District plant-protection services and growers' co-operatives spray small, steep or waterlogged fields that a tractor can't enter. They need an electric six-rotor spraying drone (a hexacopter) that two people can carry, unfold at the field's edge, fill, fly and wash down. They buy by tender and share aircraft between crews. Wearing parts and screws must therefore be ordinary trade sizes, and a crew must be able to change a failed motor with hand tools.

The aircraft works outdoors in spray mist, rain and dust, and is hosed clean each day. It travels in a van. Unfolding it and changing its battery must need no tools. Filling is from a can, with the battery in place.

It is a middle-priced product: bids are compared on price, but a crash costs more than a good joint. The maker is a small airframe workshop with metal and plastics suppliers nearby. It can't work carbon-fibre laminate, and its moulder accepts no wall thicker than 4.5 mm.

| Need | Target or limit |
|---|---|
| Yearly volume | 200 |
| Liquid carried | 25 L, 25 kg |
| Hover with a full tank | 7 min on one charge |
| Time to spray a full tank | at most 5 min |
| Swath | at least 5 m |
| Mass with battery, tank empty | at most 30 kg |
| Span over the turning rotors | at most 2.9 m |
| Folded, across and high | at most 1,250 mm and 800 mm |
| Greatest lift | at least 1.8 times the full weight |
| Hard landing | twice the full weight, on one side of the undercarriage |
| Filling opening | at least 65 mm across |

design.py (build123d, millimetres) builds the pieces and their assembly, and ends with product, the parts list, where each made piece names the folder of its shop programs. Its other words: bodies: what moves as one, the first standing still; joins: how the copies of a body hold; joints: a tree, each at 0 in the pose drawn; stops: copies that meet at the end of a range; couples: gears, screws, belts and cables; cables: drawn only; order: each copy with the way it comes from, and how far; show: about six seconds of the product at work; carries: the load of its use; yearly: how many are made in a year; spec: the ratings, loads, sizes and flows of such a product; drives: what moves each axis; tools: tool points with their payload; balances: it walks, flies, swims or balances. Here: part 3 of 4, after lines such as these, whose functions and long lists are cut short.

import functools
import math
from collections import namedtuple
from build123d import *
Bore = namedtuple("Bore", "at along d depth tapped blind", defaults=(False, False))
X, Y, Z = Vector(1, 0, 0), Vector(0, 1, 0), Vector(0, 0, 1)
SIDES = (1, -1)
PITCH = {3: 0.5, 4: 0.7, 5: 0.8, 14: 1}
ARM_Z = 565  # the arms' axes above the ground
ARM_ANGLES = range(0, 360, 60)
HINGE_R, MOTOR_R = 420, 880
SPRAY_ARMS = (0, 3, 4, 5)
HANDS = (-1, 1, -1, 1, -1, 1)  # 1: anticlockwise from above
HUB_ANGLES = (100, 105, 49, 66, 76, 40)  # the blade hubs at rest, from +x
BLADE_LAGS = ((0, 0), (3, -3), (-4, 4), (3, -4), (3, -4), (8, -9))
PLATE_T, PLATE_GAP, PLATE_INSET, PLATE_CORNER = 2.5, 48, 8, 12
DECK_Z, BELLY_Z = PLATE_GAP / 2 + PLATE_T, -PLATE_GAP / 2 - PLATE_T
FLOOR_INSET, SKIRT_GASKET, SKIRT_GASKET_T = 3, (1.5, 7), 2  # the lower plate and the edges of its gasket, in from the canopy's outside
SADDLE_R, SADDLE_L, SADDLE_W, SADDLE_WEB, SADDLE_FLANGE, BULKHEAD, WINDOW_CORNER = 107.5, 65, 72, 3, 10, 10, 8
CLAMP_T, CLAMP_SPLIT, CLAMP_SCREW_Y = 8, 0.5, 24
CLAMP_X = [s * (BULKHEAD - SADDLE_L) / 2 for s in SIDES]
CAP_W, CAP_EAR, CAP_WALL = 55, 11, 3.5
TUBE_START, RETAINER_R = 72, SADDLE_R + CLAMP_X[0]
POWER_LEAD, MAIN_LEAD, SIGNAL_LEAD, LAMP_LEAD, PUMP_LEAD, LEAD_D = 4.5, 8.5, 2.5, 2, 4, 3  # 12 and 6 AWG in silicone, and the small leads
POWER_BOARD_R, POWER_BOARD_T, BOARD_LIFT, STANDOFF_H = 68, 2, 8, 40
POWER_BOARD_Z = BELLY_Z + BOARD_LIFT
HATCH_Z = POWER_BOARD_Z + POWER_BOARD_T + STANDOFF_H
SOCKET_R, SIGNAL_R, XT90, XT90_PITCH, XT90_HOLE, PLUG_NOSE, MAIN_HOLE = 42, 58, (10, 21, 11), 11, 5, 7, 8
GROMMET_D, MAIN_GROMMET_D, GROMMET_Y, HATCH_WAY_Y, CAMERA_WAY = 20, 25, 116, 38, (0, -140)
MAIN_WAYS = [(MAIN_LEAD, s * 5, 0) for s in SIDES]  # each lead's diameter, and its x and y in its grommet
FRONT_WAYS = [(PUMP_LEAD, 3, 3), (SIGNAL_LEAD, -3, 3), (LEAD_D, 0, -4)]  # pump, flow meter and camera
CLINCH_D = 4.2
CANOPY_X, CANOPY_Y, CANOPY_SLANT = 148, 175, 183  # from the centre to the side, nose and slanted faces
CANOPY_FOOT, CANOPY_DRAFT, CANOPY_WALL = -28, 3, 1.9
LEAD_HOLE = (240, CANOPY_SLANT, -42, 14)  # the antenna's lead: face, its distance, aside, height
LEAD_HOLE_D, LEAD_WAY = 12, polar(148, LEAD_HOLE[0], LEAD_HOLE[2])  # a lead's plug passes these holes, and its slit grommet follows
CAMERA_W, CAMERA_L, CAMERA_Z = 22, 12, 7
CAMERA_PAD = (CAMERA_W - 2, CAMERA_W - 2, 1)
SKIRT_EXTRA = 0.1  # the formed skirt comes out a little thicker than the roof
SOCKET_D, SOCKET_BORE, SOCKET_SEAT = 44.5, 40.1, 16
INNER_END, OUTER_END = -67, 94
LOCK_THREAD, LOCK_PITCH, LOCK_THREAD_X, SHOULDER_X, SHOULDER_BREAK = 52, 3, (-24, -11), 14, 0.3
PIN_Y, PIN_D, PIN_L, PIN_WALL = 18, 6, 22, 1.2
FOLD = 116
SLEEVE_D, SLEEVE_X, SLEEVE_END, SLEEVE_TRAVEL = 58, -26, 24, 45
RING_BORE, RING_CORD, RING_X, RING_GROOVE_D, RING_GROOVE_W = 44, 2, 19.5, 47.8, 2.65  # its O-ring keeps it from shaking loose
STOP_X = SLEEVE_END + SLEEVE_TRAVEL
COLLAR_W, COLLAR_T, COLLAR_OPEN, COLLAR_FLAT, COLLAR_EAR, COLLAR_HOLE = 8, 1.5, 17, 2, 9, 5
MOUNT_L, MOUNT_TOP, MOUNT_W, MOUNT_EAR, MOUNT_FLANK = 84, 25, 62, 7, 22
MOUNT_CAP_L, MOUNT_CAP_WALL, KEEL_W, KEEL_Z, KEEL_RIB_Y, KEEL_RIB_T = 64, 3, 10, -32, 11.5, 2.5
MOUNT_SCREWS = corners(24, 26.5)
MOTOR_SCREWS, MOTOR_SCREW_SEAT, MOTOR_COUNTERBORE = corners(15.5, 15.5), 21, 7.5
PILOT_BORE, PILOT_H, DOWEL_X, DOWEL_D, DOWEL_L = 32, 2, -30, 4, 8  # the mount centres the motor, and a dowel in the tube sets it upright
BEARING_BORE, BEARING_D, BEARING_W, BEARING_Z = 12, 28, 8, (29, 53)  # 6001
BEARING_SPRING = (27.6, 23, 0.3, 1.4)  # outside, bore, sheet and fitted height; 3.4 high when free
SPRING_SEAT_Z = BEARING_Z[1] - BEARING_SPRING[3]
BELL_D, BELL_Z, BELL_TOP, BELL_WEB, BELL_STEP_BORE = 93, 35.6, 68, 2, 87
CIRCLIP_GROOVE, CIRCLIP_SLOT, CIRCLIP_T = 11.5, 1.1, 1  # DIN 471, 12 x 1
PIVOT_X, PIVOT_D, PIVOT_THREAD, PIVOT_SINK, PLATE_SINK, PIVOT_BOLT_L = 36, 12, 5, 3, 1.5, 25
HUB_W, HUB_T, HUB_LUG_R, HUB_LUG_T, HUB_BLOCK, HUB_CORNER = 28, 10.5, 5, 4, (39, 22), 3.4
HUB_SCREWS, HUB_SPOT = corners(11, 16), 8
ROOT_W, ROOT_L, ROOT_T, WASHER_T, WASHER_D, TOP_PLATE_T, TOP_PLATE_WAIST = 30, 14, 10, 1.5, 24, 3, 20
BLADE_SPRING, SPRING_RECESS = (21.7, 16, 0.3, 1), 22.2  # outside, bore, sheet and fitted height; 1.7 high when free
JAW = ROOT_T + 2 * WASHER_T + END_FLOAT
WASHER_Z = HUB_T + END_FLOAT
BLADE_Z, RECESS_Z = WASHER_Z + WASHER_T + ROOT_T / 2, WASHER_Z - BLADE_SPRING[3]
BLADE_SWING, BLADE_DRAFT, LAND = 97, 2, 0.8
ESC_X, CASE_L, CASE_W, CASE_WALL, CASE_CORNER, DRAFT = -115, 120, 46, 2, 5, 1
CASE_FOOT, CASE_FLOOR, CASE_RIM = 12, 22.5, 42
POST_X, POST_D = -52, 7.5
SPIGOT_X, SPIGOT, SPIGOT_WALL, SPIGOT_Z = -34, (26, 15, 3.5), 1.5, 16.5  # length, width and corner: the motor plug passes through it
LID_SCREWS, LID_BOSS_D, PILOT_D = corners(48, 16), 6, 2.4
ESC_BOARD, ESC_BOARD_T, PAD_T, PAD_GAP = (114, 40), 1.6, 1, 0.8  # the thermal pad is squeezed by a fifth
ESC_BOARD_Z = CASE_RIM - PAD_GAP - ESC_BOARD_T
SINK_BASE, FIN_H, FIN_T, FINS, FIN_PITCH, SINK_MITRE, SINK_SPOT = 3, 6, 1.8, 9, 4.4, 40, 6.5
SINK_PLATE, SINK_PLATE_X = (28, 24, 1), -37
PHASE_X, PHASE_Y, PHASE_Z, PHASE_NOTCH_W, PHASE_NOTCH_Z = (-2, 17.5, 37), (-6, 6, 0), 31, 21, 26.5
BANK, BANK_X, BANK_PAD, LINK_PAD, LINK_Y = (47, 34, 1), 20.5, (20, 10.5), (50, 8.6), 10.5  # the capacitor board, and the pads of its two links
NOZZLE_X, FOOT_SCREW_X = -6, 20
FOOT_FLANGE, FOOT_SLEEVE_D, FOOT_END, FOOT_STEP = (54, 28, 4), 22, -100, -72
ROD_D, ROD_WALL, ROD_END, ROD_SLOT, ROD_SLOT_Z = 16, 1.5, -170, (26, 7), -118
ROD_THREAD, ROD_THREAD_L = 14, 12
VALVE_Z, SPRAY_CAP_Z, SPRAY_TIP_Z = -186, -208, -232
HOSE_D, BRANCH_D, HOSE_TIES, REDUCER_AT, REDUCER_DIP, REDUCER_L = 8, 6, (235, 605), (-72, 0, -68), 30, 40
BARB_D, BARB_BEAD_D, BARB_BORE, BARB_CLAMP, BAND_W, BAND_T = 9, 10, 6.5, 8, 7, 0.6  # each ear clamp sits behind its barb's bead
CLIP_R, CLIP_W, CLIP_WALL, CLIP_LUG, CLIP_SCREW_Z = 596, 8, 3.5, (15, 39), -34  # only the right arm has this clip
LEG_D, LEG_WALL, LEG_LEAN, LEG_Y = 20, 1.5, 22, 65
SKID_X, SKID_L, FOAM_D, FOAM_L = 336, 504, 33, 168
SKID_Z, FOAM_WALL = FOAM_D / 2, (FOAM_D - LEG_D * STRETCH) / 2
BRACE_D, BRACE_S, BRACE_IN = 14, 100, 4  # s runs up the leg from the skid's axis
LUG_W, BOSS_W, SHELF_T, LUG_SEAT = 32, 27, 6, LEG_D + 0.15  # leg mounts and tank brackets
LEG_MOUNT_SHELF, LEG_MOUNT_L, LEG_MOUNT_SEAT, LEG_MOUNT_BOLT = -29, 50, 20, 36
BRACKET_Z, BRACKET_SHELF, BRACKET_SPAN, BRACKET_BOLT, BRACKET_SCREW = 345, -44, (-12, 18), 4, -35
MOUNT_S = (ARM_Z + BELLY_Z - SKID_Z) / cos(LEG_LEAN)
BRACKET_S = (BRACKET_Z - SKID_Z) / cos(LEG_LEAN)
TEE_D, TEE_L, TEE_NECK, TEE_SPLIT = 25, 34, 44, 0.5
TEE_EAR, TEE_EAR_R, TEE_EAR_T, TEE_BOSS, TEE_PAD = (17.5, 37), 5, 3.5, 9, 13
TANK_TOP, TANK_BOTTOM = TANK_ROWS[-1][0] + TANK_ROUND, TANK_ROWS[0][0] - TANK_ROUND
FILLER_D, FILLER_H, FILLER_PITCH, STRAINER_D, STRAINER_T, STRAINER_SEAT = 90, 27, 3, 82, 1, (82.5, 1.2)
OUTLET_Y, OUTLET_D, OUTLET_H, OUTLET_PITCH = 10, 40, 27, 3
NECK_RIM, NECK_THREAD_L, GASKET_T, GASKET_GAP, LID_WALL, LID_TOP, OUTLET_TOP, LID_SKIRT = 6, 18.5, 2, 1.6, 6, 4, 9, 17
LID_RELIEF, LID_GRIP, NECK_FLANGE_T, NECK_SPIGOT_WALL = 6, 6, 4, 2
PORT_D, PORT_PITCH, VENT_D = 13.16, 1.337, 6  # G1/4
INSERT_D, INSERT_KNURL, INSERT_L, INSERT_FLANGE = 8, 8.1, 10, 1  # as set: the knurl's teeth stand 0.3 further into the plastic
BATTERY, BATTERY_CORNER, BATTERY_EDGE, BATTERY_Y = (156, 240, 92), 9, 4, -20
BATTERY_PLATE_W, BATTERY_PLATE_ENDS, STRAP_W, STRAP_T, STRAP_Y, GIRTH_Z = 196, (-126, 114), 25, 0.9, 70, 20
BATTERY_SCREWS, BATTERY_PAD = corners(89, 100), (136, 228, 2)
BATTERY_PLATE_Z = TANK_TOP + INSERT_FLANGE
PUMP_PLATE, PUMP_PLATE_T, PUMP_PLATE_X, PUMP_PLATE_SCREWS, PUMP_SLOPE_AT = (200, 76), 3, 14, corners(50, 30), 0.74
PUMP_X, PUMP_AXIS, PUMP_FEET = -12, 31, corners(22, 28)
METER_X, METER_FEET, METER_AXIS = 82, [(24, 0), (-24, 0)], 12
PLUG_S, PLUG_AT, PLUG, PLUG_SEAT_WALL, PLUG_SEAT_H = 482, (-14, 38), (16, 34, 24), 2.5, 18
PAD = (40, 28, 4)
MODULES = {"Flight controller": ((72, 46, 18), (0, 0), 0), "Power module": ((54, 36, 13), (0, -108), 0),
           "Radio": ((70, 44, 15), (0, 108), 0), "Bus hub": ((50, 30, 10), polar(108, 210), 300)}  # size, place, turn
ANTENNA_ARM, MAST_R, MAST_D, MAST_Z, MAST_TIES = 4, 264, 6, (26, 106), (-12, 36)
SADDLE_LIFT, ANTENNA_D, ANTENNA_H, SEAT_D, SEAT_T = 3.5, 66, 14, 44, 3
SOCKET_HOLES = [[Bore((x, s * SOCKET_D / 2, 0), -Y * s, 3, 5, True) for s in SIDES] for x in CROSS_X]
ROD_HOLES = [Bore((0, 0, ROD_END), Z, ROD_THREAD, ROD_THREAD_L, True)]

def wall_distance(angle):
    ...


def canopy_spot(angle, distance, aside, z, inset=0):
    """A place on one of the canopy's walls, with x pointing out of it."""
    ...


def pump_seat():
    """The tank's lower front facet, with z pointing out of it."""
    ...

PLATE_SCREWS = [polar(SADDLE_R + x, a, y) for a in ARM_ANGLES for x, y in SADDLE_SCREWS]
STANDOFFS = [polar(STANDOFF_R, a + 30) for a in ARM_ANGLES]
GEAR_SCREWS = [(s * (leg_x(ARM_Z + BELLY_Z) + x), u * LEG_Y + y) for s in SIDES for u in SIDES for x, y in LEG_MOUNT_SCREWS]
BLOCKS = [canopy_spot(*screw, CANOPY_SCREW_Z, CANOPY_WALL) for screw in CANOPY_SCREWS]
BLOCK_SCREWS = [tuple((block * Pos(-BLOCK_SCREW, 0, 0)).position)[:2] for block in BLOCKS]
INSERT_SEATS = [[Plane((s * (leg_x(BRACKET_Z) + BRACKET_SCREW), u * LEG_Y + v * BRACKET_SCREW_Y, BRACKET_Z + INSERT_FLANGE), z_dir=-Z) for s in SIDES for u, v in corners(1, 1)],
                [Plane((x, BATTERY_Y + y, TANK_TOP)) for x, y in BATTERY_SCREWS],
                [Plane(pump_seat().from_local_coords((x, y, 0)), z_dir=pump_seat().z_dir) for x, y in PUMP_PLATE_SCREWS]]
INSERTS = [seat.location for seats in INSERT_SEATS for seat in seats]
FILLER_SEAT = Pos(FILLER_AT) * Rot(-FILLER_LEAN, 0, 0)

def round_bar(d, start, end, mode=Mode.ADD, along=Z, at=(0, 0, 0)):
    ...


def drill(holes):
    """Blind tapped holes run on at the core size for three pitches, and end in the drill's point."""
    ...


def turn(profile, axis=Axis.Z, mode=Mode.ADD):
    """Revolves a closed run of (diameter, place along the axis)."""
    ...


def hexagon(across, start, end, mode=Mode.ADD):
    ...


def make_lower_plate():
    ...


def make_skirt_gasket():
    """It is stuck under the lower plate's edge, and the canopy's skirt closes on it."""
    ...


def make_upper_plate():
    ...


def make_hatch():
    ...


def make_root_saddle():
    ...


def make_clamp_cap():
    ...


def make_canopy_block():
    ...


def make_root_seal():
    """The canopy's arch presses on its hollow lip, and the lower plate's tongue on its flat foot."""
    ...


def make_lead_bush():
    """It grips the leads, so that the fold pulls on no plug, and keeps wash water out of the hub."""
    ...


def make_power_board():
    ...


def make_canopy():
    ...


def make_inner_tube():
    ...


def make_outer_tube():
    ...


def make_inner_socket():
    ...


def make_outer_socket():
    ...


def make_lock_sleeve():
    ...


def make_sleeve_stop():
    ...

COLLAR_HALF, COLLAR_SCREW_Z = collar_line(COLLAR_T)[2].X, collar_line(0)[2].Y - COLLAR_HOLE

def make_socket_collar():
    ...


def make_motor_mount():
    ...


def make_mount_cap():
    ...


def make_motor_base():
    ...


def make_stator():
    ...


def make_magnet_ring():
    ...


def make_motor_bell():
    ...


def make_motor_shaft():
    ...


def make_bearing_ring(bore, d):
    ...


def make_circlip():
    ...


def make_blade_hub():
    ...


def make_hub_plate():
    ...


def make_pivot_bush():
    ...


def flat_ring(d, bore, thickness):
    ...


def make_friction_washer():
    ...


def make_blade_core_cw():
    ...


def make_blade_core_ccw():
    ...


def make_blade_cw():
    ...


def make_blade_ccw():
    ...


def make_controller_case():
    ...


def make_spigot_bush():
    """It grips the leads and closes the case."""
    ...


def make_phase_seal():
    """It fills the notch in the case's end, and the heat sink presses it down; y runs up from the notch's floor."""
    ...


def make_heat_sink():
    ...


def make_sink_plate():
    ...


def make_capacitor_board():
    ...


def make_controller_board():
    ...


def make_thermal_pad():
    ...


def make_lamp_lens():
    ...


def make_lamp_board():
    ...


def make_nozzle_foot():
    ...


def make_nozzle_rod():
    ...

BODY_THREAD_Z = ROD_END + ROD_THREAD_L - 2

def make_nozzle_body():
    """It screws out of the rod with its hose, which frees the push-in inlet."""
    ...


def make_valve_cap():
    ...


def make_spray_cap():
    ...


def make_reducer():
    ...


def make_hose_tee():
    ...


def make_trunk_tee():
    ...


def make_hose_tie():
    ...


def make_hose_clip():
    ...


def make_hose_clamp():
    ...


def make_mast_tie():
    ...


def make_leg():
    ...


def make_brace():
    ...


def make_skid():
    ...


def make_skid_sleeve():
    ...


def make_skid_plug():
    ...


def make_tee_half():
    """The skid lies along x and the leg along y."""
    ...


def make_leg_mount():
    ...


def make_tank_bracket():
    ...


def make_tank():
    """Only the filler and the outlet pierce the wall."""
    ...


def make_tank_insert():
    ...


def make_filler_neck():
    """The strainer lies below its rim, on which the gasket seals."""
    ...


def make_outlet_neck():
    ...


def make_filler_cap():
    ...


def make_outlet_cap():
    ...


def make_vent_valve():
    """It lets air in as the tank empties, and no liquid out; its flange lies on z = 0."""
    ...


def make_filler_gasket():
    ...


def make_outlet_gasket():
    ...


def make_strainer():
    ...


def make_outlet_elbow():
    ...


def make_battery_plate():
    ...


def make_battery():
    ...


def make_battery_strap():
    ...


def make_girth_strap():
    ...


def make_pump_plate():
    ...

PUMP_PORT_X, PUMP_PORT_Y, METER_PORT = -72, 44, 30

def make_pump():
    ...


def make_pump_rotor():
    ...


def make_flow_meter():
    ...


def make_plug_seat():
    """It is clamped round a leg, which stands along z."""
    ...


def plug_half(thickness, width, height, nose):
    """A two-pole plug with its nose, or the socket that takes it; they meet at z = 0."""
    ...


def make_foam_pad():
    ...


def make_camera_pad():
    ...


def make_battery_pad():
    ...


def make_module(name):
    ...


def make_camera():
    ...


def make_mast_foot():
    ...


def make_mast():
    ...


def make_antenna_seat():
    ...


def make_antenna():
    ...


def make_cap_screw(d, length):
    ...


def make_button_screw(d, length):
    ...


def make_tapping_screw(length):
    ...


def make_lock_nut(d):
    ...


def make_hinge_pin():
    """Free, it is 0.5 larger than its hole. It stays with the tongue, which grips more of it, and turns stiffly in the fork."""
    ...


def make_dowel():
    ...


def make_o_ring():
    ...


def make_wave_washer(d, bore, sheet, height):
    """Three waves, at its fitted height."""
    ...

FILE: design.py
def make_hatch_standoff():
    with BuildPart() as standoff:
        hexagon(5.5, 0, STANDOFF_H)
        round_bar(3, -6, 0)
        round_bar(3, STANDOFF_H - 7, STANDOFF_H, Mode.SUBTRACT)
    return standoff.part


def make_grommet(hole, groove, leads):
    """With a bore for each (diameter, x, y)."""
    rim = hole + 3
    with BuildPart() as grommet:
        turn([(0, 2), (rim - 1, 2), (rim, 1), (rim, 0), (hole, 0), (hole, -groove), (rim, -groove), (rim, -groove - 1), (rim - 1, -groove - 2), (0, -groove - 2)])
        drill([Bore((x, y, 2), -Z, d, groove + 4) for d, x, y in leads])
    return grommet.part


# ---- Where things stand

FLIP = Rot(180, 0, 0)
OUTWARD = Rot(0, 90, 0)  # turns a piece's z along the arm
HUB = Pos(0, 0, ARM_Z)
ARMS = [HUB * Rot(0, 0, angle) for angle in ARM_ANGLES]
HINGES = [arm * Pos(HINGE_R, 0, 0) for arm in ARMS]
PODS = [arm * Pos(MOTOR_R, 0, 0) for arm in ARMS]
CASES = [pod * Pos(ESC_X, 0, 0) for pod in PODS]
LAMPS = [pod * Pos(MOUNT_L / 2, 0, 0) * OUTWARD for pod in PODS]
ROTORS = [pod * Rot(0, 0, rest - angle) for pod, rest, angle in zip(PODS, HUB_ANGLES, ARM_ANGLES)]
HEADS = [rotor * Pos(0, 0, BELL_TOP) for rotor in ROTORS]
PIVOTS = [head * Rot(0, 0, side) * Pos(PIVOT_X, 0, 0) for head in HEADS for side in (0, 180)]
BLADES = [pivot * Pos(0, 0, BLADE_Z) * Rot(0, 0, BLADE_LAGS[k // 2][k % 2]) for k, pivot in enumerate(PIVOTS)]
SADDLES = [arm * Pos(SADDLE_R, 0, 0) for arm in ARMS]
CLAMPS = [saddle * Pos(x, 0, 0) for saddle in SADDLES for x in CLAMP_X]
BANDS = [case * Pos(POST_X, 0, 0) * FLIP for case in CASES]
COLLARS = [hinge * Pos(x, 0, 0) for hinge in HINGES for x in (INNER_END + COLLAR_W / 2, OUTER_END - COLLAR_W / 2)]
NOZZLES = [PODS[k] * Pos(NOZZLE_X, 0, 0) for k in SPRAY_ARMS]
REDUCERS = [PODS[k] * Pos(*REDUCER_AT) * Rot(0, REDUCER_DIP, 0) for k in SPRAY_ARMS]
SKIDS = [Rot(0, 0, angle) * Pos(SKID_X, 0, SKID_Z) * Rot(0, -LEG_LEAN, 0) for angle in (0, 180)]
LEGS = [skid * Pos(0, s * LEG_Y, 0) for skid in SKIDS for s in SIDES]
LEG_MOUNTS, BRACKETS = ([leg * Pos(0, 0, s) * Rot(0, LEG_LEAN, 0) for leg in LEGS] for s in (MOUNT_S, BRACKET_S))
TEES = [leg * Plane((0, 0, 0), Y * s, X * s).location for leg in LEGS for s in SIDES]
LEG_BOLTS = [leg * Plane((0, 0, s), z_dir=Y * SIDES[k % 2]).location for k, leg in enumerate(LEGS) for s in (BRACKET_S - BRACKET_BOLT, MOUNT_S - LEG_MOUNT_BOLT)]
BRACKET_INSERTS, BATTERY_INSERTS, PUMP_INSERTS = ([seat.location for seat in seats] for seats in INSERT_SEATS)
FILLER = FILLER_SEAT * Pos(0, 0, FILLER_H)
OUTLET = Pos(0, OUTLET_Y, TANK_BOTTOM - OUTLET_H) * FLIP
ELBOW = OUTLET * Pos(0, 0, GASKET_GAP + OUTLET_TOP) * Rot(0, 0, 125)
PUMP_BED = pump_seat().location * Pos(0, 0, INSERT_FLANGE + PUMP_PLATE_T)
PUMP, METER = PUMP_BED * Pos(PUMP_X, 0, 0), PUMP_BED * Pos(METER_X, 0, 0)
BARBS = [unit * Pos(x, s * (y - BARB_CLAMP), z) * Rot(0, 0, s * 90)  # the pump's outlet and inlet, the meter's inlet and outlet
         for unit, x, y, z in ((PUMP, PUMP_PORT_X, PUMP_PORT_Y, PUMP_AXIS), (METER, 0, METER_PORT, METER_AXIS)) for s in SIDES]
CLIP = ARMS[0] * Pos(CLIP_R, 0, 0)
CLIP_BOLT = CLIP * Pos(0, 0, CLIP_SCREW_Z) * Rot(90, 0, 0)
PACK = Pos(0, BATTERY_Y, BATTERY_PLATE_Z + PLATE_T + BATTERY_PAD[2])
PLUG_SEAT = LEGS[1] * Pos(0, 0, PLUG_S)
PLUG_SOCKET = PLUG_SEAT * Pos(*PLUG_AT, -PLUG_SEAT_H / 2)
PLUG_BOLT = PLUG_SEAT * Pos(0, -LEG_D / 2 - 6.5, 0) * OUTWARD
TRUNK_TEE = Plane((METER_X, -75, 186), X, -Y).location
HOSE_TEES = {s: Plane((s * 196, 15, 392), Z, -Y).location for s in SIDES}
MOTOR_SOCKETS = [arm * Pos(SOCKET_R, 0, POWER_BOARD_Z + POWER_BOARD_T + XT90[2]) for arm in ARMS]
PADS = {name: HUB * Pos(*place, HATCH_Z + PLATE_T if place == (0, 0) else DECK_Z) * Rot(0, 0, angle) for name, (_, place, angle) in MODULES.items()}
UNITS = {name: pad * Pos(0, 0, PAD[2]) for name, pad in PADS.items()}
CAMERA = HUB * canopy_spot(270, CANOPY_Y, 0, CAMERA_Z) * Rot(0, 90 - CANOPY_DRAFT, 0) * Pos(0, 0, CAMERA_PAD[2])
LEAD_EXIT = HUB * canopy_spot(*LEAD_HOLE, CANOPY_WALL) * Rot(0, 90 - CANOPY_DRAFT, 0) * Pos(0, 0, CANOPY_WALL + SKIRT_EXTRA)
MAST = ARMS[ANTENNA_ARM] * Pos(MAST_R, 0, 0)
CANOPY_HEADS = [HUB * block * Rot(0, 90 - CANOPY_DRAFT, 0) * Pos(0, 0, CANOPY_WALL + SKIRT_EXTRA) for block in BLOCKS]
CROSS_HEADS = [hinge * Plane(h.at, z_dir=-h.along).location for hinge in HINGES for holes in SOCKET_HOLES for h in holes]

if __name__ == "__main__":
    saddle, clamp_cap, canopy_block, root_seal = make_root_saddle(), make_clamp_cap(), make_canopy_block(), make_root_seal()
    inner_tube, outer_tube, inner_socket, outer_socket = make_inner_tube(), make_outer_tube(), make_inner_socket(), make_outer_socket()
    lock_sleeve, sleeve_stop, collar, hinge_pin = make_lock_sleeve(), make_sleeve_stop(), make_socket_collar(), make_hinge_pin()
    motor_mount, mount_cap, motor_base, stator = make_motor_mount(), make_mount_cap(), make_motor_base(), make_stator()
    magnet_ring, bell, shaft, circlip = make_magnet_ring(), make_motor_bell(), make_motor_shaft(), make_circlip()
    inner_ring, outer_ring = make_bearing_ring(BEARING_BORE, 17.1), make_bearing_ring(17.7, BEARING_D)
    blade_hub, hub_plate, pivot_bush, friction_washer = make_blade_hub(), make_hub_plate(), make_pivot_bush(), make_friction_washer()
    core_cw, core_ccw = make_blade_core_cw(), make_blade_core_ccw()
    bearing_spring, blade_spring, o_ring, dowel = make_wave_washer(*BEARING_SPRING), make_wave_washer(*BLADE_SPRING), make_o_ring(), make_dowel()
    blade_cw, blade_ccw, lens, lamp_board = make_blade_cw(), make_blade_ccw(), make_lamp_lens(), make_lamp_board()
    case, heat_sink, controller_board, thermal_pad = make_controller_case(), make_heat_sink(), make_controller_board(), make_thermal_pad()
    nozzle_foot, nozzle_rod, nozzle_body, valve_cap, spray_cap = make_nozzle_foot(), make_nozzle_rod(), make_nozzle_body(), make_valve_cap(), make_spray_cap()
    reducer, hose_tee, hose_tie, mast_tie, strap = make_reducer(), make_hose_tee(), make_hose_tie(), make_mast_tie(), make_battery_strap()
    leg, brace, skid, skid_sleeve, skid_plug = make_leg(), make_brace(), make_skid(), make_skid_sleeve(), make_skid_plug()
    tee_half, leg_mount, tank_bracket, tank_insert = make_tee_half(), make_leg_mount(), make_tank_bracket(), make_tank_insert()
    foam_pad, hatch_standoff, clinch_standoff = make_foam_pad(), make_hatch_standoff(), flat_ring(CLINCH_D, 3, BOARD_LIFT)

    grommet, main_grommet = make_grommet(GROMMET_D, PLATE_T, [(15, 0, 0)]), make_grommet(MAIN_GROMMET_D, PLATE_T, MAIN_WAYS)
    front_grommet = make_grommet(GROMMET_D, PLATE_T, FRONT_WAYS)
    lead_grommet, canopy_grommet = (make_grommet(LEAD_HOLE_D, groove, [(LEAD_D, 0, 0)]) for groove in (PLATE_T, CANOPY_WALL + SKIRT_EXTRA))
    lead_bush, spigot_bush, phase_seal, hose_clamp = make_lead_bush(), make_spigot_bush(), make_phase_seal(), make_hose_clamp()
    capacitor_board, sink_plate = make_capacitor_board(), make_sink_plate()
    motor_socket, motor_plug = plug_half(*XT90, False), plug_half(*XT90, True)
    m3x4, m3x6, m3x8, m4x8, m5x10, m5x12 = (make_button_screw(*size) for size in ((3, 4), (3, 6), (3, 8), (4, 8), (5, 10), (5, 12)))
    m3x10, m3x12, m3x20, m3x30 = (make_cap_screw(3, length) for length in (10, 12, 20, 30))
    m4x10, m4x14, m4x40 = (make_cap_screw(4, length) for length in (10, 14, 40))
    pivot_bolt = make_cap_screw(PIVOT_THREAD, PIVOT_BOLT_L)
    tapping_13, tapping_19 = make_tapping_screw(13), make_tapping_screw(19)
    nut_m3, nut_m4 = make_lock_nut(3), make_lock_nut(4)

    assembly = Compound(children=[
        HUB * Pos(0, 0, BELLY_Z) * make_lower_plate(),  # Lower plate-1
        HUB * Pos(0, 0, BELLY_Z - SKIRT_GASKET_T) * make_skirt_gasket(),  # Skirt gasket-1
        HUB * Pos(0, 0, PLATE_GAP / 2) * make_upper_plate(),  # Upper plate-1
        HUB * Pos(0, 0, HATCH_Z) * make_hatch(),  # Hatch-1
        HUB * Pos(0, 0, POWER_BOARD_Z) * make_power_board(),  # Power board-1
        HUB * make_canopy(),  # Canopy-1
        *[place * saddle for place in SADDLES],  # Root saddle
        *[place * clamp_cap for place in CLAMPS + BANDS],  # Clamp cap
        *[place * Pos(0, s * CLAMP_SCREW_Y, CAP_EAR) * m3x20 for place in CLAMPS for s in SIDES],  # Clamp screw
        *[HUB * Pos(x, y, BELLY_Z) * FLIP * m4x8 for x, y in PLATE_SCREWS],  # Lower plate screw
        *[HUB * Pos(x, y, DECK_Z) * m4x8 for x, y in PLATE_SCREWS],  # Upper plate screw
        *[HUB * Pos(x, y, BELLY_Z) * FLIP * m3x8 for x, y in BLOCK_SCREWS],  # Block screw
        *[arm * Pos(RETAINER_R, 0, BELLY_Z) * FLIP * m3x8 for arm in ARMS],  # Retaining screw
        *[HUB * Pos(x, y, BELLY_Z) * clinch_standoff for x, y in STANDOFFS],  # Board standoff
        *[HUB * Pos(x, y, HATCH_Z - STANDOFF_H) * hatch_standoff for x, y in STANDOFFS],  # Hatch standoff
        *[HUB * Pos(x, y, HATCH_Z + PLATE_T) * m3x8 for x, y in STANDOFFS],  # Hatch screw
        *[HUB * Pos(0, s * HATCH_WAY_Y, HATCH_Z + PLATE_T) * grommet for s in SIDES],  # Grommet
        HUB * Pos(0, GROMMET_Y, BELLY_Z + PLATE_T) * main_grommet,  # Main grommet-1
        HUB * Pos(0, -GROMMET_Y, BELLY_Z + PLATE_T) * front_grommet,  # Front grommet-1
        *[HUB * Pos(x, y, DECK_Z) * lead_grommet for x, y in (LEAD_WAY, CAMERA_WAY)],  # Lead grommet
        LEAD_EXIT * canopy_grommet,  # Canopy grommet-1
        *[HUB * place * canopy_block for place in BLOCKS],  # Canopy block
        *[place * m3x8 for place in CANOPY_HEADS],  # Canopy screw
        *[place * motor_socket for place in MOTOR_SOCKETS],  # Motor socket
        *[place * motor_plug for place in MOTOR_SOCKETS],  # Motor plug
        *[place * foam_pad for place in PADS.values()],  # Foam pad
        UNITS["Flight controller"] * make_module("Flight controller"),  # Flight controller-1
        UNITS["Power module"] * make_module("Power module"),  # Power module-1
        UNITS["Radio"] * make_module("Radio"),  # Radio-1
        UNITS["Bus hub"] * make_module("Bus hub"),  # Bus hub-1
        CAMERA * Pos(0, 0, -CAMERA_PAD[2]) * make_camera_pad(),  # Camera pad-1
        CAMERA * make_camera(),  # Camera-1
        MAST * make_mast_foot(),  # Mast foot-1
        MAST * make_mast(),  # Mast-1
        MAST * Pos(0, 0, MAST_Z[1]) * make_antenna_seat(),  # Antenna seat-1
        MAST * Pos(0, 0, MAST_Z[1] + SEAT_T) * make_antenna(),  # Satellite antenna-1
        *[MAST * Pos(x, 0, 0) * mast_tie for x in MAST_TIES],  # Mast tie

        *[arm * Pos(TUBE_START, 0, 0) * inner_tube for arm in ARMS],  # Inner tube
        *[arm * Pos(wall_distance(angle) - PLATE_INSET + 0.5, 0, 0) * OUTWARD * root_seal for arm, angle in zip(ARMS, ARM_ANGLES)],  # Root seal
        *[place * OUTWARD * lead_bush for place in SADDLES],  # Lead bush
        *[hinge * inner_socket for hinge in HINGES],  # Inner socket
        *[hinge * outer_socket for hinge in HINGES],  # Outer socket
        *[hinge * Pos(0, PIN_Y, -PIN_L / 2) * hinge_pin for hinge in HINGES],  # Hinge pin
        *[hinge * lock_sleeve for hinge in HINGES],  # Lock sleeve
        *[hinge * Pos(RING_X, 0, 0) * OUTWARD * o_ring for hinge in HINGES],  # Sleeve O-ring
        *[hinge * Pos(STOP_X, 0, 0) * OUTWARD * sleeve_stop for hinge in HINGES],  # Sleeve stop
        *[place * collar for place in COLLARS],  # Socket collar
        *[place * Pos(0, COLLAR_HALF, COLLAR_SCREW_Z) * Rot(-90, 0, 0) * m3x12 for place in COLLARS],  # Collar screw
        *[place * Pos(0, -COLLAR_HALF, COLLAR_SCREW_Z) * Rot(90, 0, 0) * nut_m3 for place in COLLARS],  # Collar nut
        *[place * m3x4 for place in CROSS_HEADS],  # Cross screw
        *[hinge * Pos(SOCKET_SEAT, 0, 0) * outer_tube for hinge in HINGES],  # Outer tube

        *[pod * motor_mount for pod in PODS],  # Motor mount
        *[pod * Pos(DOWEL_X, 0, MOUNT_TOP - DOWEL_L) * dowel for pod in PODS],  # Mount dowel
        *[pod * mount_cap for pod in PODS],  # Mount cap
        *[pod * Pos(x, y, -MOUNT_EAR) * FLIP * m4x14 for pod in PODS for x, y in MOUNT_SCREWS],  # Mount screw
        *[pod * Pos(x, y, MOTOR_SCREW_SEAT) * FLIP * m4x10 for pod in PODS for x, y in MOTOR_SCREWS],  # Motor screw
        *[pod * motor_base for pod in PODS],  # Motor base
        *[pod * stator for pod in PODS],  # Motor stator
        *[pod * Pos(0, 0, z) * outer_ring for pod in PODS for z in BEARING_Z],  # Bearing outer ring
        *[pod * Pos(0, 0, SPRING_SEAT_Z) * bearing_spring for pod in PODS],  # Bearing wave washer
        *[rotor * Pos(0, 0, z) * inner_ring for rotor in ROTORS for z in BEARING_Z],  # Bearing inner ring
        *[rotor * magnet_ring for rotor in ROTORS],  # Motor magnet ring
        *[rotor * bell for rotor in ROTORS],  # Motor bell
        *[rotor * shaft for rotor in ROTORS],  # Motor shaft
        *[rotor * Pos(0, 0, BEARING_Z[0] - CIRCLIP_T) * circlip for rotor in ROTORS],  # Circlip
        *[head * blade_hub for head in HEADS],  # Blade hub
        *[head * Pos(x, y, HUB_LUG_T) * m4x10 for head in HEADS for x, y in HUB_SCREWS],  # Hub screw
        *[head * Pos(0, 0, HUB_T + JAW) * hub_plate for head in HEADS],  # Hub plate
        *[pivot * Pos(0, 0, HUB_T + JAW + TOP_PLATE_T) * pivot_bolt for pivot in PIVOTS],  # Pivot bolt
        *[pivot * Pos(0, 0, HUB_T - PIVOT_SINK) * pivot_bush for pivot in PIVOTS],  # Pivot bush
        *[pivot * Pos(0, 0, RECESS_Z) * blade_spring for pivot in PIVOTS],  # Blade wave washer
        *[pivot * Pos(0, 0, z) * friction_washer for pivot in PIVOTS for z in (WASHER_Z, HUB_T + JAW - WASHER_T)],  # Friction washer
        *[place * blade_cw for k, place in enumerate(BLADES) if HANDS[k // 2] < 0],  # Blade CW
        *[place * blade_ccw for k, place in enumerate(BLADES) if HANDS[k // 2] > 0],  # Blade CCW
        *[place * core_cw for k, place in enumerate(BLADES) if HANDS[k // 2] < 0],  # Blade core CW
        *[place * core_ccw for k, place in enumerate(BLADES) if HANDS[k // 2] > 0],  # Blade core CCW

        *[place * case for place in CASES],  # Controller case
        *[place * Pos(0, 0, ESC_BOARD_Z + ESC_BOARD_T) * FLIP * controller_board for place in CASES],  # Controller board
        *[place * Pos(0, 0, CASE_RIM - PAD_GAP) * thermal_pad for place in CASES],  # Thermal pad
        *[place * Pos(BANK_X, 0, CASE_FLOOR) * capacitor_board for place in CASES],  # Capacitor board
        *[place * Pos(SPIGOT_X, 0, SPIGOT_Z) * spigot_bush for place in CASES],  # Spigot bush
        *[place * Plane((CASE_L / 2 - CASE_WALL, 0, PHASE_NOTCH_Z), Y, X).location * phase_seal for place in CASES],  # Phase seal
        *[place * Pos(0, 0, CASE_RIM) * heat_sink for place in CASES],  # Heat sink
        *[place * Pos(SINK_PLATE_X, 0, CASE_RIM + SINK_BASE + FIN_H) * sink_plate for place in CASES],  # Sink plate
        *[place * Pos(x, y, CASE_RIM + SINK_BASE) * tapping_19 for place in CASES for x, y in LID_SCREWS],  # Heat sink screw
        *[place * Pos(0, s * CLAMP_SCREW_Y, CAP_EAR) * tapping_19 for place in BANDS for s in SIDES],  # Band screw
        *[place * lens for place in LAMPS],  # Lamp lens
        *[place * lamp_board for place in LAMPS],  # Lamp board

        *[place * nozzle_foot for place in NOZZLES],  # Nozzle foot
        *[place * Pos(s * FOOT_SCREW_X, 0, KEEL_Z - FOOT_FLANGE[2]) * FLIP * m3x10 for place in NOZZLES for s in SIDES],  # Nozzle screw
        *[place * nozzle_rod for place in NOZZLES],  # Nozzle rod
        *[place * nozzle_body for place in NOZZLES],  # Nozzle body
        *[place * Pos(-20, 0, VALVE_Z) * Rot(0, -90, 0) * valve_cap for place in NOZZLES],  # Anti-drip valve
        *[place * spray_cap for place in NOZZLES],  # Spray cap
        *[place * reducer for place in REDUCERS],  # Hose reducer
        *[ARMS[k] * Pos(r, 0, 0) * FLIP * hose_tie for k in SPRAY_ARMS for r in HOSE_TIES],  # Hose tie
        TRUNK_TEE * make_trunk_tee(),  # Trunk tee-1
        *[place * hose_tee for place in HOSE_TEES.values()],  # Hose tee
        *[place * hose_clamp for place in BARBS],  # Hose clamp
        CLIP * make_hose_clip(),  # Hose clip-1
        CLIP_BOLT * Pos(0, 0, CLIP_LUG[0] / 2) * m3x20,  # Hose clip screw-1
        CLIP_BOLT * FLIP * Pos(0, 0, CLIP_LUG[0] / 2) * nut_m3,  # Hose clip nut-1

        *[place * Rot(0, 0, 180 * (k % 2 == 0)) * leg for k, place in enumerate(LEGS)],  # Leg
        *[place * Pos(0, 0, BRACE_S) * brace for place in SKIDS],  # Brace
        *[place * skid for place in SKIDS],  # Skid
        *[place * Pos(0, s * SKID_L / 2, 0) * Rot(s * 90, 0, 0) * skid_sleeve for place in SKIDS for s in SIDES],  # Skid sleeve
        *[place * Pos(0, s * SKID_L / 2, 0) * Rot(-s * 90, 0, 0) * skid_plug for place in SKIDS for s in SIDES],  # Skid plug
        *[place * tee_half for place in TEES],  # Tee half
        *[place * Pos(*TEE_EAR, TEE_SPLIT + TEE_EAR_T) * tapping_13 for place in TEES],  # Tee screw
        *[place * Pos(0, 0, TEE_PAD) * m3x30 for place in TEES[::2]],  # Skid screw
        *[place * Pos(0, 0, TEE_PAD) * nut_m3 for place in TEES[1::2]],  # Skid nut
        *[place * leg_mount for place in LEG_MOUNTS],  # Leg mount
        *[place * tank_bracket for place in BRACKETS],  # Tank bracket
        *[place * Pos(0, 0, LUG_W / 2) * m4x40 for place in LEG_BOLTS],  # Leg bolt
        *[place * FLIP * Pos(0, 0, LUG_W / 2) * nut_m4 for place in LEG_BOLTS],  # Leg nut
        *[HUB * Pos(x, y, -PLATE_GAP / 2) * m4x8 for x, y in GEAR_SCREWS],  # Gear screw

        Pos(0, 0, 0) * make_tank(),  # Tank-1
        *[place * tank_insert for place in INSERTS],  # Tank insert
        *[place * Pos(0, 0, INSERT_FLANGE + SHELF_T) * m5x12 for place in BRACKET_INSERTS],  # Tank screw
        *[place * Pos(0, 0, INSERT_FLANGE + t) * m5x10 for places, t in ((BATTERY_INSERTS, PLATE_T), (PUMP_INSERTS, PUMP_PLATE_T)) for place in places],  # Plate screw
        FILLER * make_filler_neck(),  # Filler neck-1
        OUTLET * make_outlet_neck(),  # Outlet neck-1
        FILLER * Pos(0, 0, -STRAINER_SEAT[1]) * make_strainer(),  # Strainer-1
        FILLER * make_filler_gasket(),  # Filler gasket-1
        FILLER * Pos(0, 0, GASKET_GAP) * make_filler_cap(),  # Filler cap-1
        FILLER * Pos(0, 0, GASKET_GAP + LID_TOP) * make_vent_valve(),  # Vent valve-1
        OUTLET * make_outlet_gasket(),  # Outlet gasket-1
        OUTLET * Pos(0, 0, GASKET_GAP) * make_outlet_cap(),  # Outlet cap-1
        ELBOW * make_outlet_elbow(),  # Outlet elbow-1
        PUMP_BED * Pos(0, 0, -PUMP_PLATE_T) * make_pump_plate(),  # Pump plate-1
        PUMP * make_pump(),  # Pump-1
        PUMP * Pos(0, 0, PUMP_AXIS) * make_pump_rotor(),  # Pump rotor-1
        METER * make_flow_meter(),  # Flow meter-1
        *[unit * Pos(x, y, 3) * m3x6 for unit, feet in ((PUMP, PUMP_FEET), (METER, METER_FEET)) for x, y in feet],  # Pump screw
        Pos(0, BATTERY_Y, BATTERY_PLATE_Z) * make_battery_plate(),  # Battery plate-1
        PACK * Pos(0, 0, -BATTERY_PAD[2]) * make_battery_pad(),  # Battery pad-1
        PACK * make_battery(),  # Battery-1
        *[PACK * Pos(0, s * STRAP_Y, 0) * strap for s in SIDES],  # Battery strap
        PACK * Pos(0, 0, GIRTH_Z) * make_girth_strap(),  # Girth strap-1
        PLUG_SEAT * make_plug_seat(),  # Plug seat-1
        PLUG_BOLT * Pos(0, 0, 6.5) * m3x20,  # Plug seat screw-1
        PLUG_BOLT * FLIP * Pos(0, 0, 6.5) * nut_m3,  # Plug seat nut-1
        PLUG_SOCKET * Rot(0, 180, 0) * plug_half(*PLUG, False),  # Battery socket-1
        PLUG_SOCKET * Rot(0, 180, 0) * plug_half(*PLUG, True),  # Battery plug-1
    ])


# ---- The product


def of(piece, k=0, count=1):
    """The copies of a piece that belong to the k-th arm, leg or nozzle."""
    return [f"{piece}-{k * count + i + 1}" for i in range(count)]


def one(piece, k=0):
    return f"{piece}-{k + 1}"


def blades_of(k, piece="Blade"):
    return of(piece + (" CW" if HANDS[k] < 0 else " CCW"), k // 2, 2)


def point(frame, x=0, y=0, z=0):
    return [round(v, 3) for v in (frame * Pos(x, y, z)).position]


def heading(frame, way):
    return [round(v, 6) for v in (Vector(Plane(frame).from_local_coords(way)) - frame.position).normalized()]


def made(name, material, finish, **more):
    return {name: {"folder": name.lower().replace(" ", "_"), "material": material, "finish": finish, **more}}


def bought(name, sold_as, finish, grams, material="plastic", **more):
    return {name: {"bought": sold_as, "material": material, "finish": finish, "grams": grams, **more}}


def thread(male, d, pitch, start, end):
    return {"male": male, "d": d, "pitch": pitch, "from": list(start), "to": list(end)}


def taps(holes):
    return [thread(False, h.d, PITCH[h.d], h.at, Vector(h.at) + h.along * h.depth) for h in holes if h.tapped]


ALLOY, HARD_ALLOY, PROFILE, NYLON, BLACK, PLASTIC = "aluminium 6061-T6", "aluminium 7075-T6", "aluminium 6063-T6", "PA6-GF30", "black anodised", "black plastic"
BLADE_GREY = "#4b5263 plastic"
MOTOR = "frameless brushless outrunner motor 8320, 100 KV, 36 slots, 40 poles, N42SH magnets, 14S, 4.1 N m"
BEARING_UNIT = "sealed deep-groove ball bearing 6001-2RS C3, 12 x 28 x 8"
PUMP_UNIT = "diaphragm pump with brushless motor and driver, 14S 60 V, 110 W, 8 L/min"
# The aircraft shakes: screws in tapped metal are bought with a locking patch (DIN 267-28), and the hatch's pillars take a drop of thread lock.
LOCKED_SCREWS = {"ISO7380 M3x4": ["Cross screw"], "ISO7380 M3x6": ["Pump screw"], "ISO7380 M3x8": ["Block screw", "Retaining screw", "Hatch screw", "Canopy screw"],
                 "ISO7380 M4x8": ["Lower plate screw", "Upper plate screw", "Gear screw"], "ISO7380 M5x10": ["Plate screw"], "ISO7380 M5x12": ["Tank screw"],
                 "ISO4762 M3x10": ["Nozzle screw"], "ISO4762 M3x20": ["Clamp screw"], "ISO4762 M4x10": ["Motor screw", "Hub screw"], "ISO4762 M4x14": ["Mount screw"],
                 "ISO4762 M5x25": ["Pivot bolt"]}
FASTENERS = {"ISO4762 M3x12": ["Collar screw"], "ISO4762 M3x20": ["Plug seat screw", "Hose clip screw"], "ISO4762 M3x30": ["Skid screw"], "ISO4762 M4x40": ["Leg bolt"],
             "ISO10511 M3": ["Collar nut", "Skid nut", "Plug seat nut", "Hose clip nut"], "ISO10511 M4": ["Leg nut"],
             "TAPPING 2.9x13": ["Tee screw"], "TAPPING 2.9x19": ["Heat sink screw", "Band screw"], "STANDOFF M3x8": ["Board standoff"], "ISO2338 4x8": ["Mount dowel"]}

PIECES = {
    **made("Lower plate", ALLOY, BLACK), **made("Upper plate", ALLOY, BLACK), **made("Hatch", ALLOY, BLACK),
    **made("Power board", "FR4", "green"), **made("Canopy", "ASA", "#f0302a plastic"),
    **made("Root saddle", PROFILE, BLACK), **made("Clamp cap", ALLOY, BLACK), **made("Canopy block", ALLOY, "aluminium"),
    **made("Root seal", "rubber EPDM", "black rubber"), **made("Foam pad", "foam", "dark grey foam"), **made("Camera pad", "foam", "dark grey foam"),
    **made("Mast foot", "PA12", PLASTIC), **made("Mast", HARD_ALLOY, BLACK), **made("Antenna seat", "PA12", PLASTIC),
    **made("Inner tube", ALLOY, BLACK), **made("Outer tube", ALLOY, BLACK),
    **made("Inner socket", HARD_ALLOY, BLACK, threads=[thread(True, LOCK_THREAD, LOCK_PITCH, X * LOCK_THREAD_X[1], X * LOCK_THREAD_X[0])]),
    **made("Outer socket", HARD_ALLOY, BLACK),
    **made("Lock sleeve", ALLOY, BLACK, threads=[thread(False, LOCK_THREAD, LOCK_PITCH, X * SLEEVE_X, X * LOCK_THREAD_X[1])]),
    **made("Sleeve stop", "rubber EPDM", "black rubber"), **made("Socket collar", "aluminium 5052-H32", BLACK),
    **made("Motor mount", PROFILE, BLACK), **made("Mount cap", PROFILE, BLACK),
    **made("Motor base", ALLOY, BLACK), **made("Motor bell", ALLOY, BLACK), **made("Motor shaft", "stainless steel 420", "stainless steel"),
    **made("Blade hub", HARD_ALLOY, BLACK, threads=taps([Bore((s * PIVOT_X, 0, HUB_T - PIVOT_SINK), -Z, PIVOT_THREAD, HUB_T - PIVOT_SINK, True) for s in SIDES])),
    **made("Hub plate", HARD_ALLOY, BLACK),
    **made("Pivot bush", "stainless steel 303", "stainless steel"),
    **made("Blade CW", NYLON, BLADE_GREY), **made("Blade CCW", NYLON, BLADE_GREY), **made("Blade core CW", NYLON, BLADE_GREY), **made("Blade core CCW", NYLON, BLADE_GREY),
    **made("Controller case", NYLON, PLASTIC), **made("Controller board", "FR4", "green"), **made("Thermal pad", "silicone", "grey rubber"),
    **made("Capacitor board", "FR4", "green"), **made("Spigot bush", "rubber EPDM", "black rubber"), **made("Phase seal", "rubber EPDM", "black rubber"),
    **made("Heat sink", PROFILE, BLACK), **made("Sink plate", "aluminium 5052-H32", BLACK), **made("Lamp lens", "PC", "clear"), **made("Lamp board", "FR4", "white"),
    **made("Nozzle foot", "PA6", PLASTIC), **made("Nozzle rod", ALLOY, BLACK, threads=taps(ROD_HOLES)),
    **made("Leg", ALLOY, "black paint"), **made("Brace", ALLOY, "black paint"), **made("Skid", ALLOY, BLACK),
    **made("Skid sleeve", "foam", "#5a6070 foam"), **made("Tee half", NYLON, PLASTIC),
    **made("Leg mount", PROFILE, BLACK), **made("Tank bracket", PROFILE, BLACK),
    **made("Tank", "HDPE", "white plastic"),
    **made("Filler neck", "HDPE", "white plastic", threads=[thread(True, FILLER_D, FILLER_PITCH, Z * 0, Z * -NECK_THREAD_L)]),
    **made("Outlet neck", "HDPE", "white plastic", threads=[thread(True, OUTLET_D, OUTLET_PITCH, Z * 0, Z * -NECK_THREAD_L)]),
    **made("Filler cap", "PP", PLASTIC, threads=[thread(False, FILLER_D, FILLER_PITCH, Z * -LID_SKIRT, Z * -LID_RELIEF)]),
    **made("Outlet cap", "PP", "white plastic", threads=[thread(False, OUTLET_D, OUTLET_PITCH, Z * -LID_SKIRT, Z * -LID_RELIEF)]),
    **made("Filler gasket", "silicone", "white rubber"), **made("Outlet gasket", "silicone", "white rubber"),
    **made("Pump plate", ALLOY, BLACK), **made("Battery plate", "aluminium 5052-H32", BLACK), **made("Battery pad", "foam", "dark grey foam"), **made("Plug seat", "PA12", PLASTIC),
    **made("Lead bush", "rubber EPDM", "black rubber"), **made("Skirt gasket", "rubber EPDM", "black rubber"), **made("Hose clip", "PA12", PLASTIC),

    **{name: {"bought": size, "material": "stainless steel A2, thread-locking patch"} for size, names in LOCKED_SCREWS.items() for name in names},
    **{name: {"bought": size, "material": "stainless steel A2"} for size, names in FASTENERS.items() for name in names},
    **bought("Hinge pin", "slotted spring pin ISO 8752 6 x 22, heavy duty, stainless, greased", "stainless steel", 2.9, "stainless spring steel 301"),
    "Sleeve O-ring": {"bought": "ORING 44x2", "material": "rubber EPDM"},
    **bought("Bearing wave washer", "wave spring washer for bearing 6001, 27.6 x 23 x 0.3, 40 N", "bright steel", 0.431, "spring steel", flexible=True),
    **bought("Blade wave washer", "wave spring washer for bearing 608, 21.7 x 16 x 0.3, 45 N", "stainless steel", 0.4, "stainless spring steel 301", flexible=True),
    **bought("Friction washer", "plastic thrust washer 12 x 24 x 1.5", PLASTIC, 0.7, "acetal (POM)"),
    **bought("Bearing outer ring", BEARING_UNIT, "steel", 11, "bearing steel 100Cr6"), **bought("Bearing inner ring", BEARING_UNIT, "steel", 10, "bearing steel 100Cr6"),
    **bought("Hatch standoff", "brass pillar M3 x 40 with a 6 mm stud", "brass", 9, "brass",
             threads=[thread(True, 3, 0.5, Z * -0.75, Z * -6), thread(False, 3, 0.5, Z * STANDOFF_H, Z * (STANDOFF_H - 7))]),
    **bought("Grommet", "EPDM grommet, hole 20, bore 15, groove 2.5", "black rubber", 1.8, "rubber EPDM"),
    **bought("Main grommet", "slit EPDM cable grommet, hole 25, two bores of 8.5, groove 2.5", "black rubber", 3, "rubber EPDM"),
    **bought("Front grommet", "slit EPDM cable grommet, hole 20, bores of 4, 3 and 2.5, groove 2.5", "black rubber", 2.6, "rubber EPDM"),
    **bought("Lead grommet", "slit EPDM grommet, hole 12, bore 3, groove 2.5", "black rubber", 1.1, "rubber EPDM"),
    **bought("Canopy grommet", "slit EPDM grommet, hole 12, bore 3, groove 2", "black rubber", 1, "rubber EPDM"),
    **bought("Vent valve", "silicone duckbill valve for a 6 mm hole, lets air in at 5 mbar", "white rubber", 0.4, "silicone"),
    **bought("Hose clamp", "single-ear hose clamp for 12 mm hose, band 7 x 0.6", "stainless steel", 1.8, "stainless steel 304"),
    **bought("Circlip", "shaft circlip DIN 471 12 x 1, groove 11.5 x 1.1", "blackened spring steel", 0.5, "spring steel", flexible=True),
    **bought("Motor stator", MOTOR, "copper", 420, "copper on silicon steel"), **bought("Motor magnet ring", MOTOR, "nickel", 125, "neodymium on steel"),
    **bought("Motor socket", "XT90 board socket, 90 A", "yellow plastic", 7), **bought("Motor plug", "XT90 cable plug, 90 A", "yellow plastic", 7),
    **bought("Battery socket", "QS12 class anti-spark two-pole socket, 250 A, 500 A peak", "yellow plastic", 38),
    **bought("Battery plug", "QS12 class anti-spark two-pole plug, 250 A, 500 A peak", "yellow plastic", 38),
    **bought("Battery", "lithium polymer battery 14S 51.8 V 22 Ah 25C with management board and thermistor", "#c3c6b4 plastic", 6000),
    **bought("Battery strap", "hook-and-loop webbing strap 25 x 600", "black fabric", 15, "webbing", flexible=True),
    **bought("Girth strap", "hook-and-loop webbing strap 25 x 900", "black fabric", 22, "webbing", flexible=True),
    **bought("Flight controller", "flight controller with gyroscopes, accelerometers and barometer, 5 V 5 W", "dark grey paint", 90, "aluminium"),
    **bought("Power module", "power module 60 V to 12 V and 5 V, 40 W, fused, with battery voltage output", PLASTIC, 40),
    **bought("Radio", "2.4 GHz control and video radio with fan, 12 V 6 W", PLASTIC, 70), **bought("Bus hub", "CAN bus hub, 12 V", PLASTIC, 25),
    **bought("Camera", "first-person camera, 12 V 1.5 W", PLASTIC, 14), **bought("Satellite antenna", "GNSS receiver with compass, 5 V 0.5 W", "white plastic", 45),
    **bought("Mast tie", "black nylon cable tie 5 x 200", PLASTIC, 1.5, "pa66"), **bought("Hose tie", "black nylon cable tie 5 x 200", PLASTIC, 1.5, "pa66"),
    **bought("Nozzle body", "nozzle body M14 x 1 with strainer, 6 mm push-in inlet, 10 bar", PLASTIC, 22, "PA6",
             threads=[thread(True, ROD_THREAD, PITCH[ROD_THREAD], Z * BODY_THREAD_Z, Z * ROD_END),
                      thread(True, 18, 1.5, Z * (SPRAY_CAP_Z - 14), Z * SPRAY_CAP_Z), thread(True, 20, 1.5, (-20, 0, VALVE_Z), (-14, 0, VALVE_Z))]),
    **bought("Anti-drip valve", "anti-drip diaphragm cap, opens at 0.5 bar", PLASTIC, 8, "PA6", threads=[thread(False, 20, 1.5, Z * -6, Z * 0)]),
    **bought("Spray cap", "nozzle cap with full-cone tip, 1.5 L/min at 3 bar", "#1f6fe0 plastic", 9, "acetal", threads=[thread(False, 18, 1.5, Z * SPRAY_CAP_Z, Z * (SPRAY_CAP_Z - 14))]),
    **bought("Hose reducer", "push-in reducer, 8 to 6 mm tube, 10 bar", PLASTIC, 7), **bought("Hose tee", "push-in tee, 8 mm tube, 10 bar", PLASTIC, 14),
    **bought("Trunk tee", "push-in reducing tee, 12 mm tube in the branch and 8 mm in the run, 10 bar", PLASTIC, 20),
    **bought("Outlet elbow", "push-in elbow G1/4, 12 mm tube, 10 bar", PLASTIC, 35, threads=[thread(True, PORT_D, PORT_PITCH, Z * 0, Z * -7)]),
    **bought("Strainer", "filler strainer basket 82 x 70, 50 mesh", "white plastic", 18, "PP"),
    **bought("Tank insert", "closed-end knurled stainless heat-set insert M5 with flange", "stainless steel", 3, "stainless steel 316",
             threads=[thread(False, 5, PITCH[5], Z * INSERT_FLANGE, Z * (1.5 - INSERT_L))]),
    **bought("Pump", PUMP_UNIT, PLASTIC, 320), **bought("Pump rotor", PUMP_UNIT, "steel", 90, "steel"),
    **bought("Flow meter", "turbine flow meter 0.5 to 10 L/min, 5 V", PLASTIC, 45),
    **bought("Skid plug", "tube end plug or cap, plug for tube dia. 20 x 1-2", PLASTIC, 1.5, "polyethylene", flexible=True),
}

BODIES, JOINTS, COUPLES, STOPS, DRIVES, JOINS = {"frame": []}, [], [], [], [], []
UNSCREWED = SLEEVE_TRAVEL / LOCK_PITCH * 360
ARM_NUMBERS, STRAPS = range(len(ARMS)), [*of("Battery strap", 0, 2), "Girth strap-1"]

# Stowed: each hub lies across its arm, and both blades point inward along it.
STOWED = {}
for k in ARM_NUMBERS:
    STOWED[f"rotor {k + 1}"] = ARM_ANGLES[k] + 90 - HUB_ANGLES[k]
    STOWED |= {f"blade {k + 1}{side}": swing - lag for side, swing, lag in zip("ab", (90, -90), BLADE_LAGS[k])}

for k in ARM_NUMBERS:
    n, neighbour, next_but_one = ((k + i) % len(ARMS) + 1 for i in range(3))
    outer = [one(piece, k) for piece in ("Outer socket", "Sleeve stop", "Outer tube", "Motor mount", "Mount cap", "Motor base", "Motor stator", "Controller case",
                                         "Controller board", "Capacitor board", "Thermal pad", "Spigot bush", "Phase seal", "Heat sink", "Sink plate", "Lamp lens", "Lamp board",
                                         "Hinge pin", "Mount dowel", "Bearing wave washer")]
    outer += [one(piece, 2 * k + 1) for piece in ("Socket collar", "Collar screw", "Collar nut")] + of("Cross screw", 2 * k + 1, 2) + [one("Clamp cap", len(CLAMPS) + k)]
    outer += of("Mount screw", k, 4) + of("Motor screw", k, 4) + of("Bearing outer ring", k, 2) + of("Heat sink screw", k, 4) + of("Band screw", k, 2)
    if k in SPRAY_ARMS:
        j = SPRAY_ARMS.index(k)
        outer += [one(piece, j) for piece in ("Nozzle foot", "Nozzle rod", "Nozzle body", "Anti-drip valve", "Spray cap", "Hose reducer")]
        outer += of("Nozzle screw", j, 2) + [one("Hose tie", 2 * j + 1)]
        JOINS += [[one("Nozzle rod", j), one("Nozzle foot", j), "glue"], [one("Hose tie", 2 * j), one("Inner tube", k), "tie"], [one("Hose tie", 2 * j + 1), one("Outer tube", k), "tie"]]
    BODIES[f"outer arm {n}"], BODIES[f"sleeve {n}"] = outer, [one("Lock sleeve", k), one("Sleeve O-ring", k)]
    BODIES[f"rotor {n}"] = [one(piece, k) for piece in ("Motor bell", "Motor magnet ring", "Motor shaft", "Circlip", "Blade hub", "Hub plate")]
    BODIES[f"rotor {n}"] += of("Bearing inner ring", k, 2) + of("Hub screw", k, 4) + of("Friction washer", k, 4)
    BODIES[f"rotor {n}"] += of("Pivot bolt", k, 2) + of("Pivot bush", k, 2) + of("Blade wave washer", k, 2)
    # The arms fold in a ring, each behind the next: all go to 90 degrees first, and then home together. The spring pin's friction, about 4 N m, keeps them there.
    JOINTS += [
        {"name": f"fold {n}", "type": "hinge", "on": "frame", "moves": f"outer arm {n}", "at": point(HINGES[k], y=PIN_Y), "axis": [0, 0, 1], "range": [0, FOLD],
         "after": {**{f"lock {i}.turn": UNSCREWED for i in (n, neighbour, next_but_one)}, **STOWED, f"fold {next_but_one}": 90, f"fold {neighbour}": 106},
         "holds_by": [one("Hinge pin", k), one("Inner socket", k)]},
        {"name": f"lock {n}", "type": "turn-slide", "on": f"outer arm {n}", "moves": f"sleeve {n}", "at": point(HINGES[k]), "axis": heading(HINGES[k], X),
         "range": {"slide": [0, SLEEVE_TRAVEL], "turn": [0, UNSCREWED]}, "holds_by": [one("Sleeve O-ring", k), one("Outer socket", k)]},
        {"name": f"rotor {n}", "type": "hinge", "on": f"outer arm {n}", "moves": f"rotor {n}", "at": point(PODS[k], z=BELL_TOP), "axis": [0, 0, 1]}]
    STOPS += [{"joint": f"fold {n}", "at": at, "between": [one("Outer socket", k), one("Inner socket", k)]} for at in (0, FOLD)]
    COUPLES += [{"follows": f"lock {n}.slide", "drive": f"lock {n}.turn", "ratio": LOCK_PITCH / 360, "between": [one("Inner socket", k), one("Lock sleeve", k)]}]
    STOPS += [{"joint": f"lock {n}.slide", "at": at, "between": [one("Lock sleeve", k), one(piece, k)]} for at, piece in ((0, "Outer socket"), (SLEEVE_TRAVEL, "Sleeve stop"))]
    for i, (side, copy, core) in enumerate(zip("ab", blades_of(k), blades_of(k, "Blade core"))):
        lag, name = BLADE_LAGS[k][i], f"blade {n}{side}"
        BODIES[name] = [copy, core]
        JOINS += [[copy, core, "overmould"]]
        JOINTS += [{"name": name, "type": "hinge", "on": f"rotor {n}", "moves": name, "at": point(BLADES[2 * k + i]), "axis": [0, 0, 1],
                    "range": [-BLADE_SWING - lag, BLADE_SWING - lag], "holds_by": [one("Friction washer", 4 * k + 2 * i + 1), copy]}]
    # direct drive: 85 N of lift at 3,200 rpm and 3.2 N m to hover, 1.5 kW at 3,600 rpm, and 175 N at 4,500 rpm, 6.6 N m and 70 A on a full battery
    DRIVES += [{"joint": f"rotor {n}", "by": [one("Motor stator", k), one("Motor magnet ring", k)], "rated": 4.1, "peak": 7.6, "speed": 27000, "brake": False}]
    # Motor and controller are soldered together and sealed with silicone on the bench, and are changed as one unit, whose plug draws out through the arm.
    JOINS += [[one(a, k), one(b, k), how] for a, b, how in (
        ("Hinge pin", "Outer socket", "press"), ("Inner tube", "Inner socket", "glue"), ("Outer tube", "Outer socket", "glue"), ("Sleeve stop", "Outer socket", "press"),
        ("Root seal", "Inner tube", "press"), ("Motor stator", "Motor base", "glue"), ("Motor magnet ring", "Motor bell", "glue"), ("Motor shaft", "Motor bell", "press"),
        ("Circlip", "Motor shaft", "snap"), ("Lamp lens", "Outer tube", "glue"), ("Lamp board", "Lamp lens", "glue"), ("Motor plug", "Motor socket", "press"),
        ("Mount cap", "Outer tube", "clamp"), ("Lead bush", "Inner tube", "press"), ("Spigot bush", "Controller case", "press"), ("Heat sink", "Controller case", "glue"),
        ("Phase seal", "Controller case", "glue"), ("Capacitor board", "Controller case", "glue"), ("Sink plate", "Heat sink", "glue"), ("Mount dowel", "Motor mount", "press"))]
    JOINS += [[one("Socket collar", 2 * k + i), one(piece, k), "clamp"] for i, piece in enumerate(("Inner socket", "Outer socket"))]
    JOINS += [[copy, one("Inner tube", k), "clamp"] for copy in of("Clamp cap", k, 2)] + [[one("Clamp cap", len(CLAMPS) + k), one("Outer tube", k), "clamp"]]
    # the lower bearing also takes retaining compound, as the base lets go of it when it is hot
    JOINS += [[one("Bearing outer ring", 2 * k), one("Motor base", k), "press"]] + [[copy, one("Motor shaft", k), "press"] for copy in of("Bearing inner ring", k, 2)]
    JOINS += [[one("Motor socket", k), "Power board-1", "solder"], [one("Board standoff", k), "Lower plate-1", "press"]]

BODIES["outer arm 1"] += ["Hose clip-1", "Hose clip screw-1", "Hose clip nut-1"]
JOINS += [["Hose clip-1", "Outer tube-1", "clamp"]]
BODIES["pump rotor"] = ["Pump rotor-1"]
JOINTS += [{"name": "pump", "type": "hinge", "on": "frame", "moves": "pump rotor", "at": point(PUMP, z=PUMP_AXIS), "axis": [1, 0, 0]}]
DRIVES += [{"joint": "pump", "by": ["Pump-1", "Pump rotor-1"], "rated": 0.2, "peak": 0.4, "speed": 25800, "brake": False}]
for j in range(len(LEGS)):  # the braces are TIG welded
    JOINS += [[one("Brace", j // 2), one("Leg", j), "weld"], [one("Skid sleeve", j), one("Skid", j // 2), "press"], [one("Skid plug", j), one("Skid", j // 2), "press"],
              [one("Tee half", 2 * j), one("Leg", j), "clamp"]]
# The inserts are pressed in hot, and the necks are spin-welded on.
JOINS += [[copy, "Tank-1", "press"] for copy in of("Tank insert", 0, len(INSERTS))] + [[one(neck), "Tank-1", "weld"] for neck in ("Filler neck", "Outlet neck")]
for j, name in enumerate(MODULES):
    JOINS += [[one("Foam pad", j), "Upper plate-1" if j else "Hatch-1", "glue"], [one(name), one("Foam pad", j), "glue"]]
JOINS += [["Skirt gasket-1", "Lower plate-1", "glue"], ["Main grommet-1", "Lower plate-1", "press"], ["Front grommet-1", "Lower plate-1", "press"],
          ["Battery pad-1", "Battery plate-1", "glue"], ["Camera pad-1", "Canopy-1", "glue"], ["Camera-1", "Camera pad-1", "glue"],
          ["Mast-1", "Mast foot-1", "glue"], ["Antenna seat-1", "Mast-1", "glue"], ["Satellite antenna-1", "Antenna seat-1", "glue"],
          ["Plug seat-1", "Leg-2", "clamp"], ["Battery socket-1", "Plug seat-1", "glue"], ["Battery plug-1", "Battery socket-1", "press"]]  # on sprung contacts
JOINS += [[tie, held, "tie"] for tie in of("Mast tie", 0, 2) for held in ("Mast foot-1", one("Inner tube", ANTENNA_ARM))]
JOINS += [[strap, "Battery-1", "tie"] for strap in STRAPS]

# ---- Cables and hoses
WORLD = Pos(0, 0, 0)


def run(d, finish, *stations):
    """Each station: a body, a frame, a point and a direction in that frame."""
    return {"d": d, "finish": finish, "through": [[body, point(frame, *at), heading(frame, way)] for body, frame, at, way in stations]}


def fixed(frame, *stations):
    return [("frame", frame, at, way) for at, way in stations]


BOARD_TOP = POWER_BOARD_Z + POWER_BOARD_T
RED, DARK, DATA, HOSE = "red rubber", "black rubber", "grey rubber", "#e4e4e0 plastic"
SLACK = [(146 + 36 * i, 11 * (-1) ** i) for i in range(6)]  # the leads wind from side to side in the inner tube, and have 40 mm to give to the fold
CABLES = []
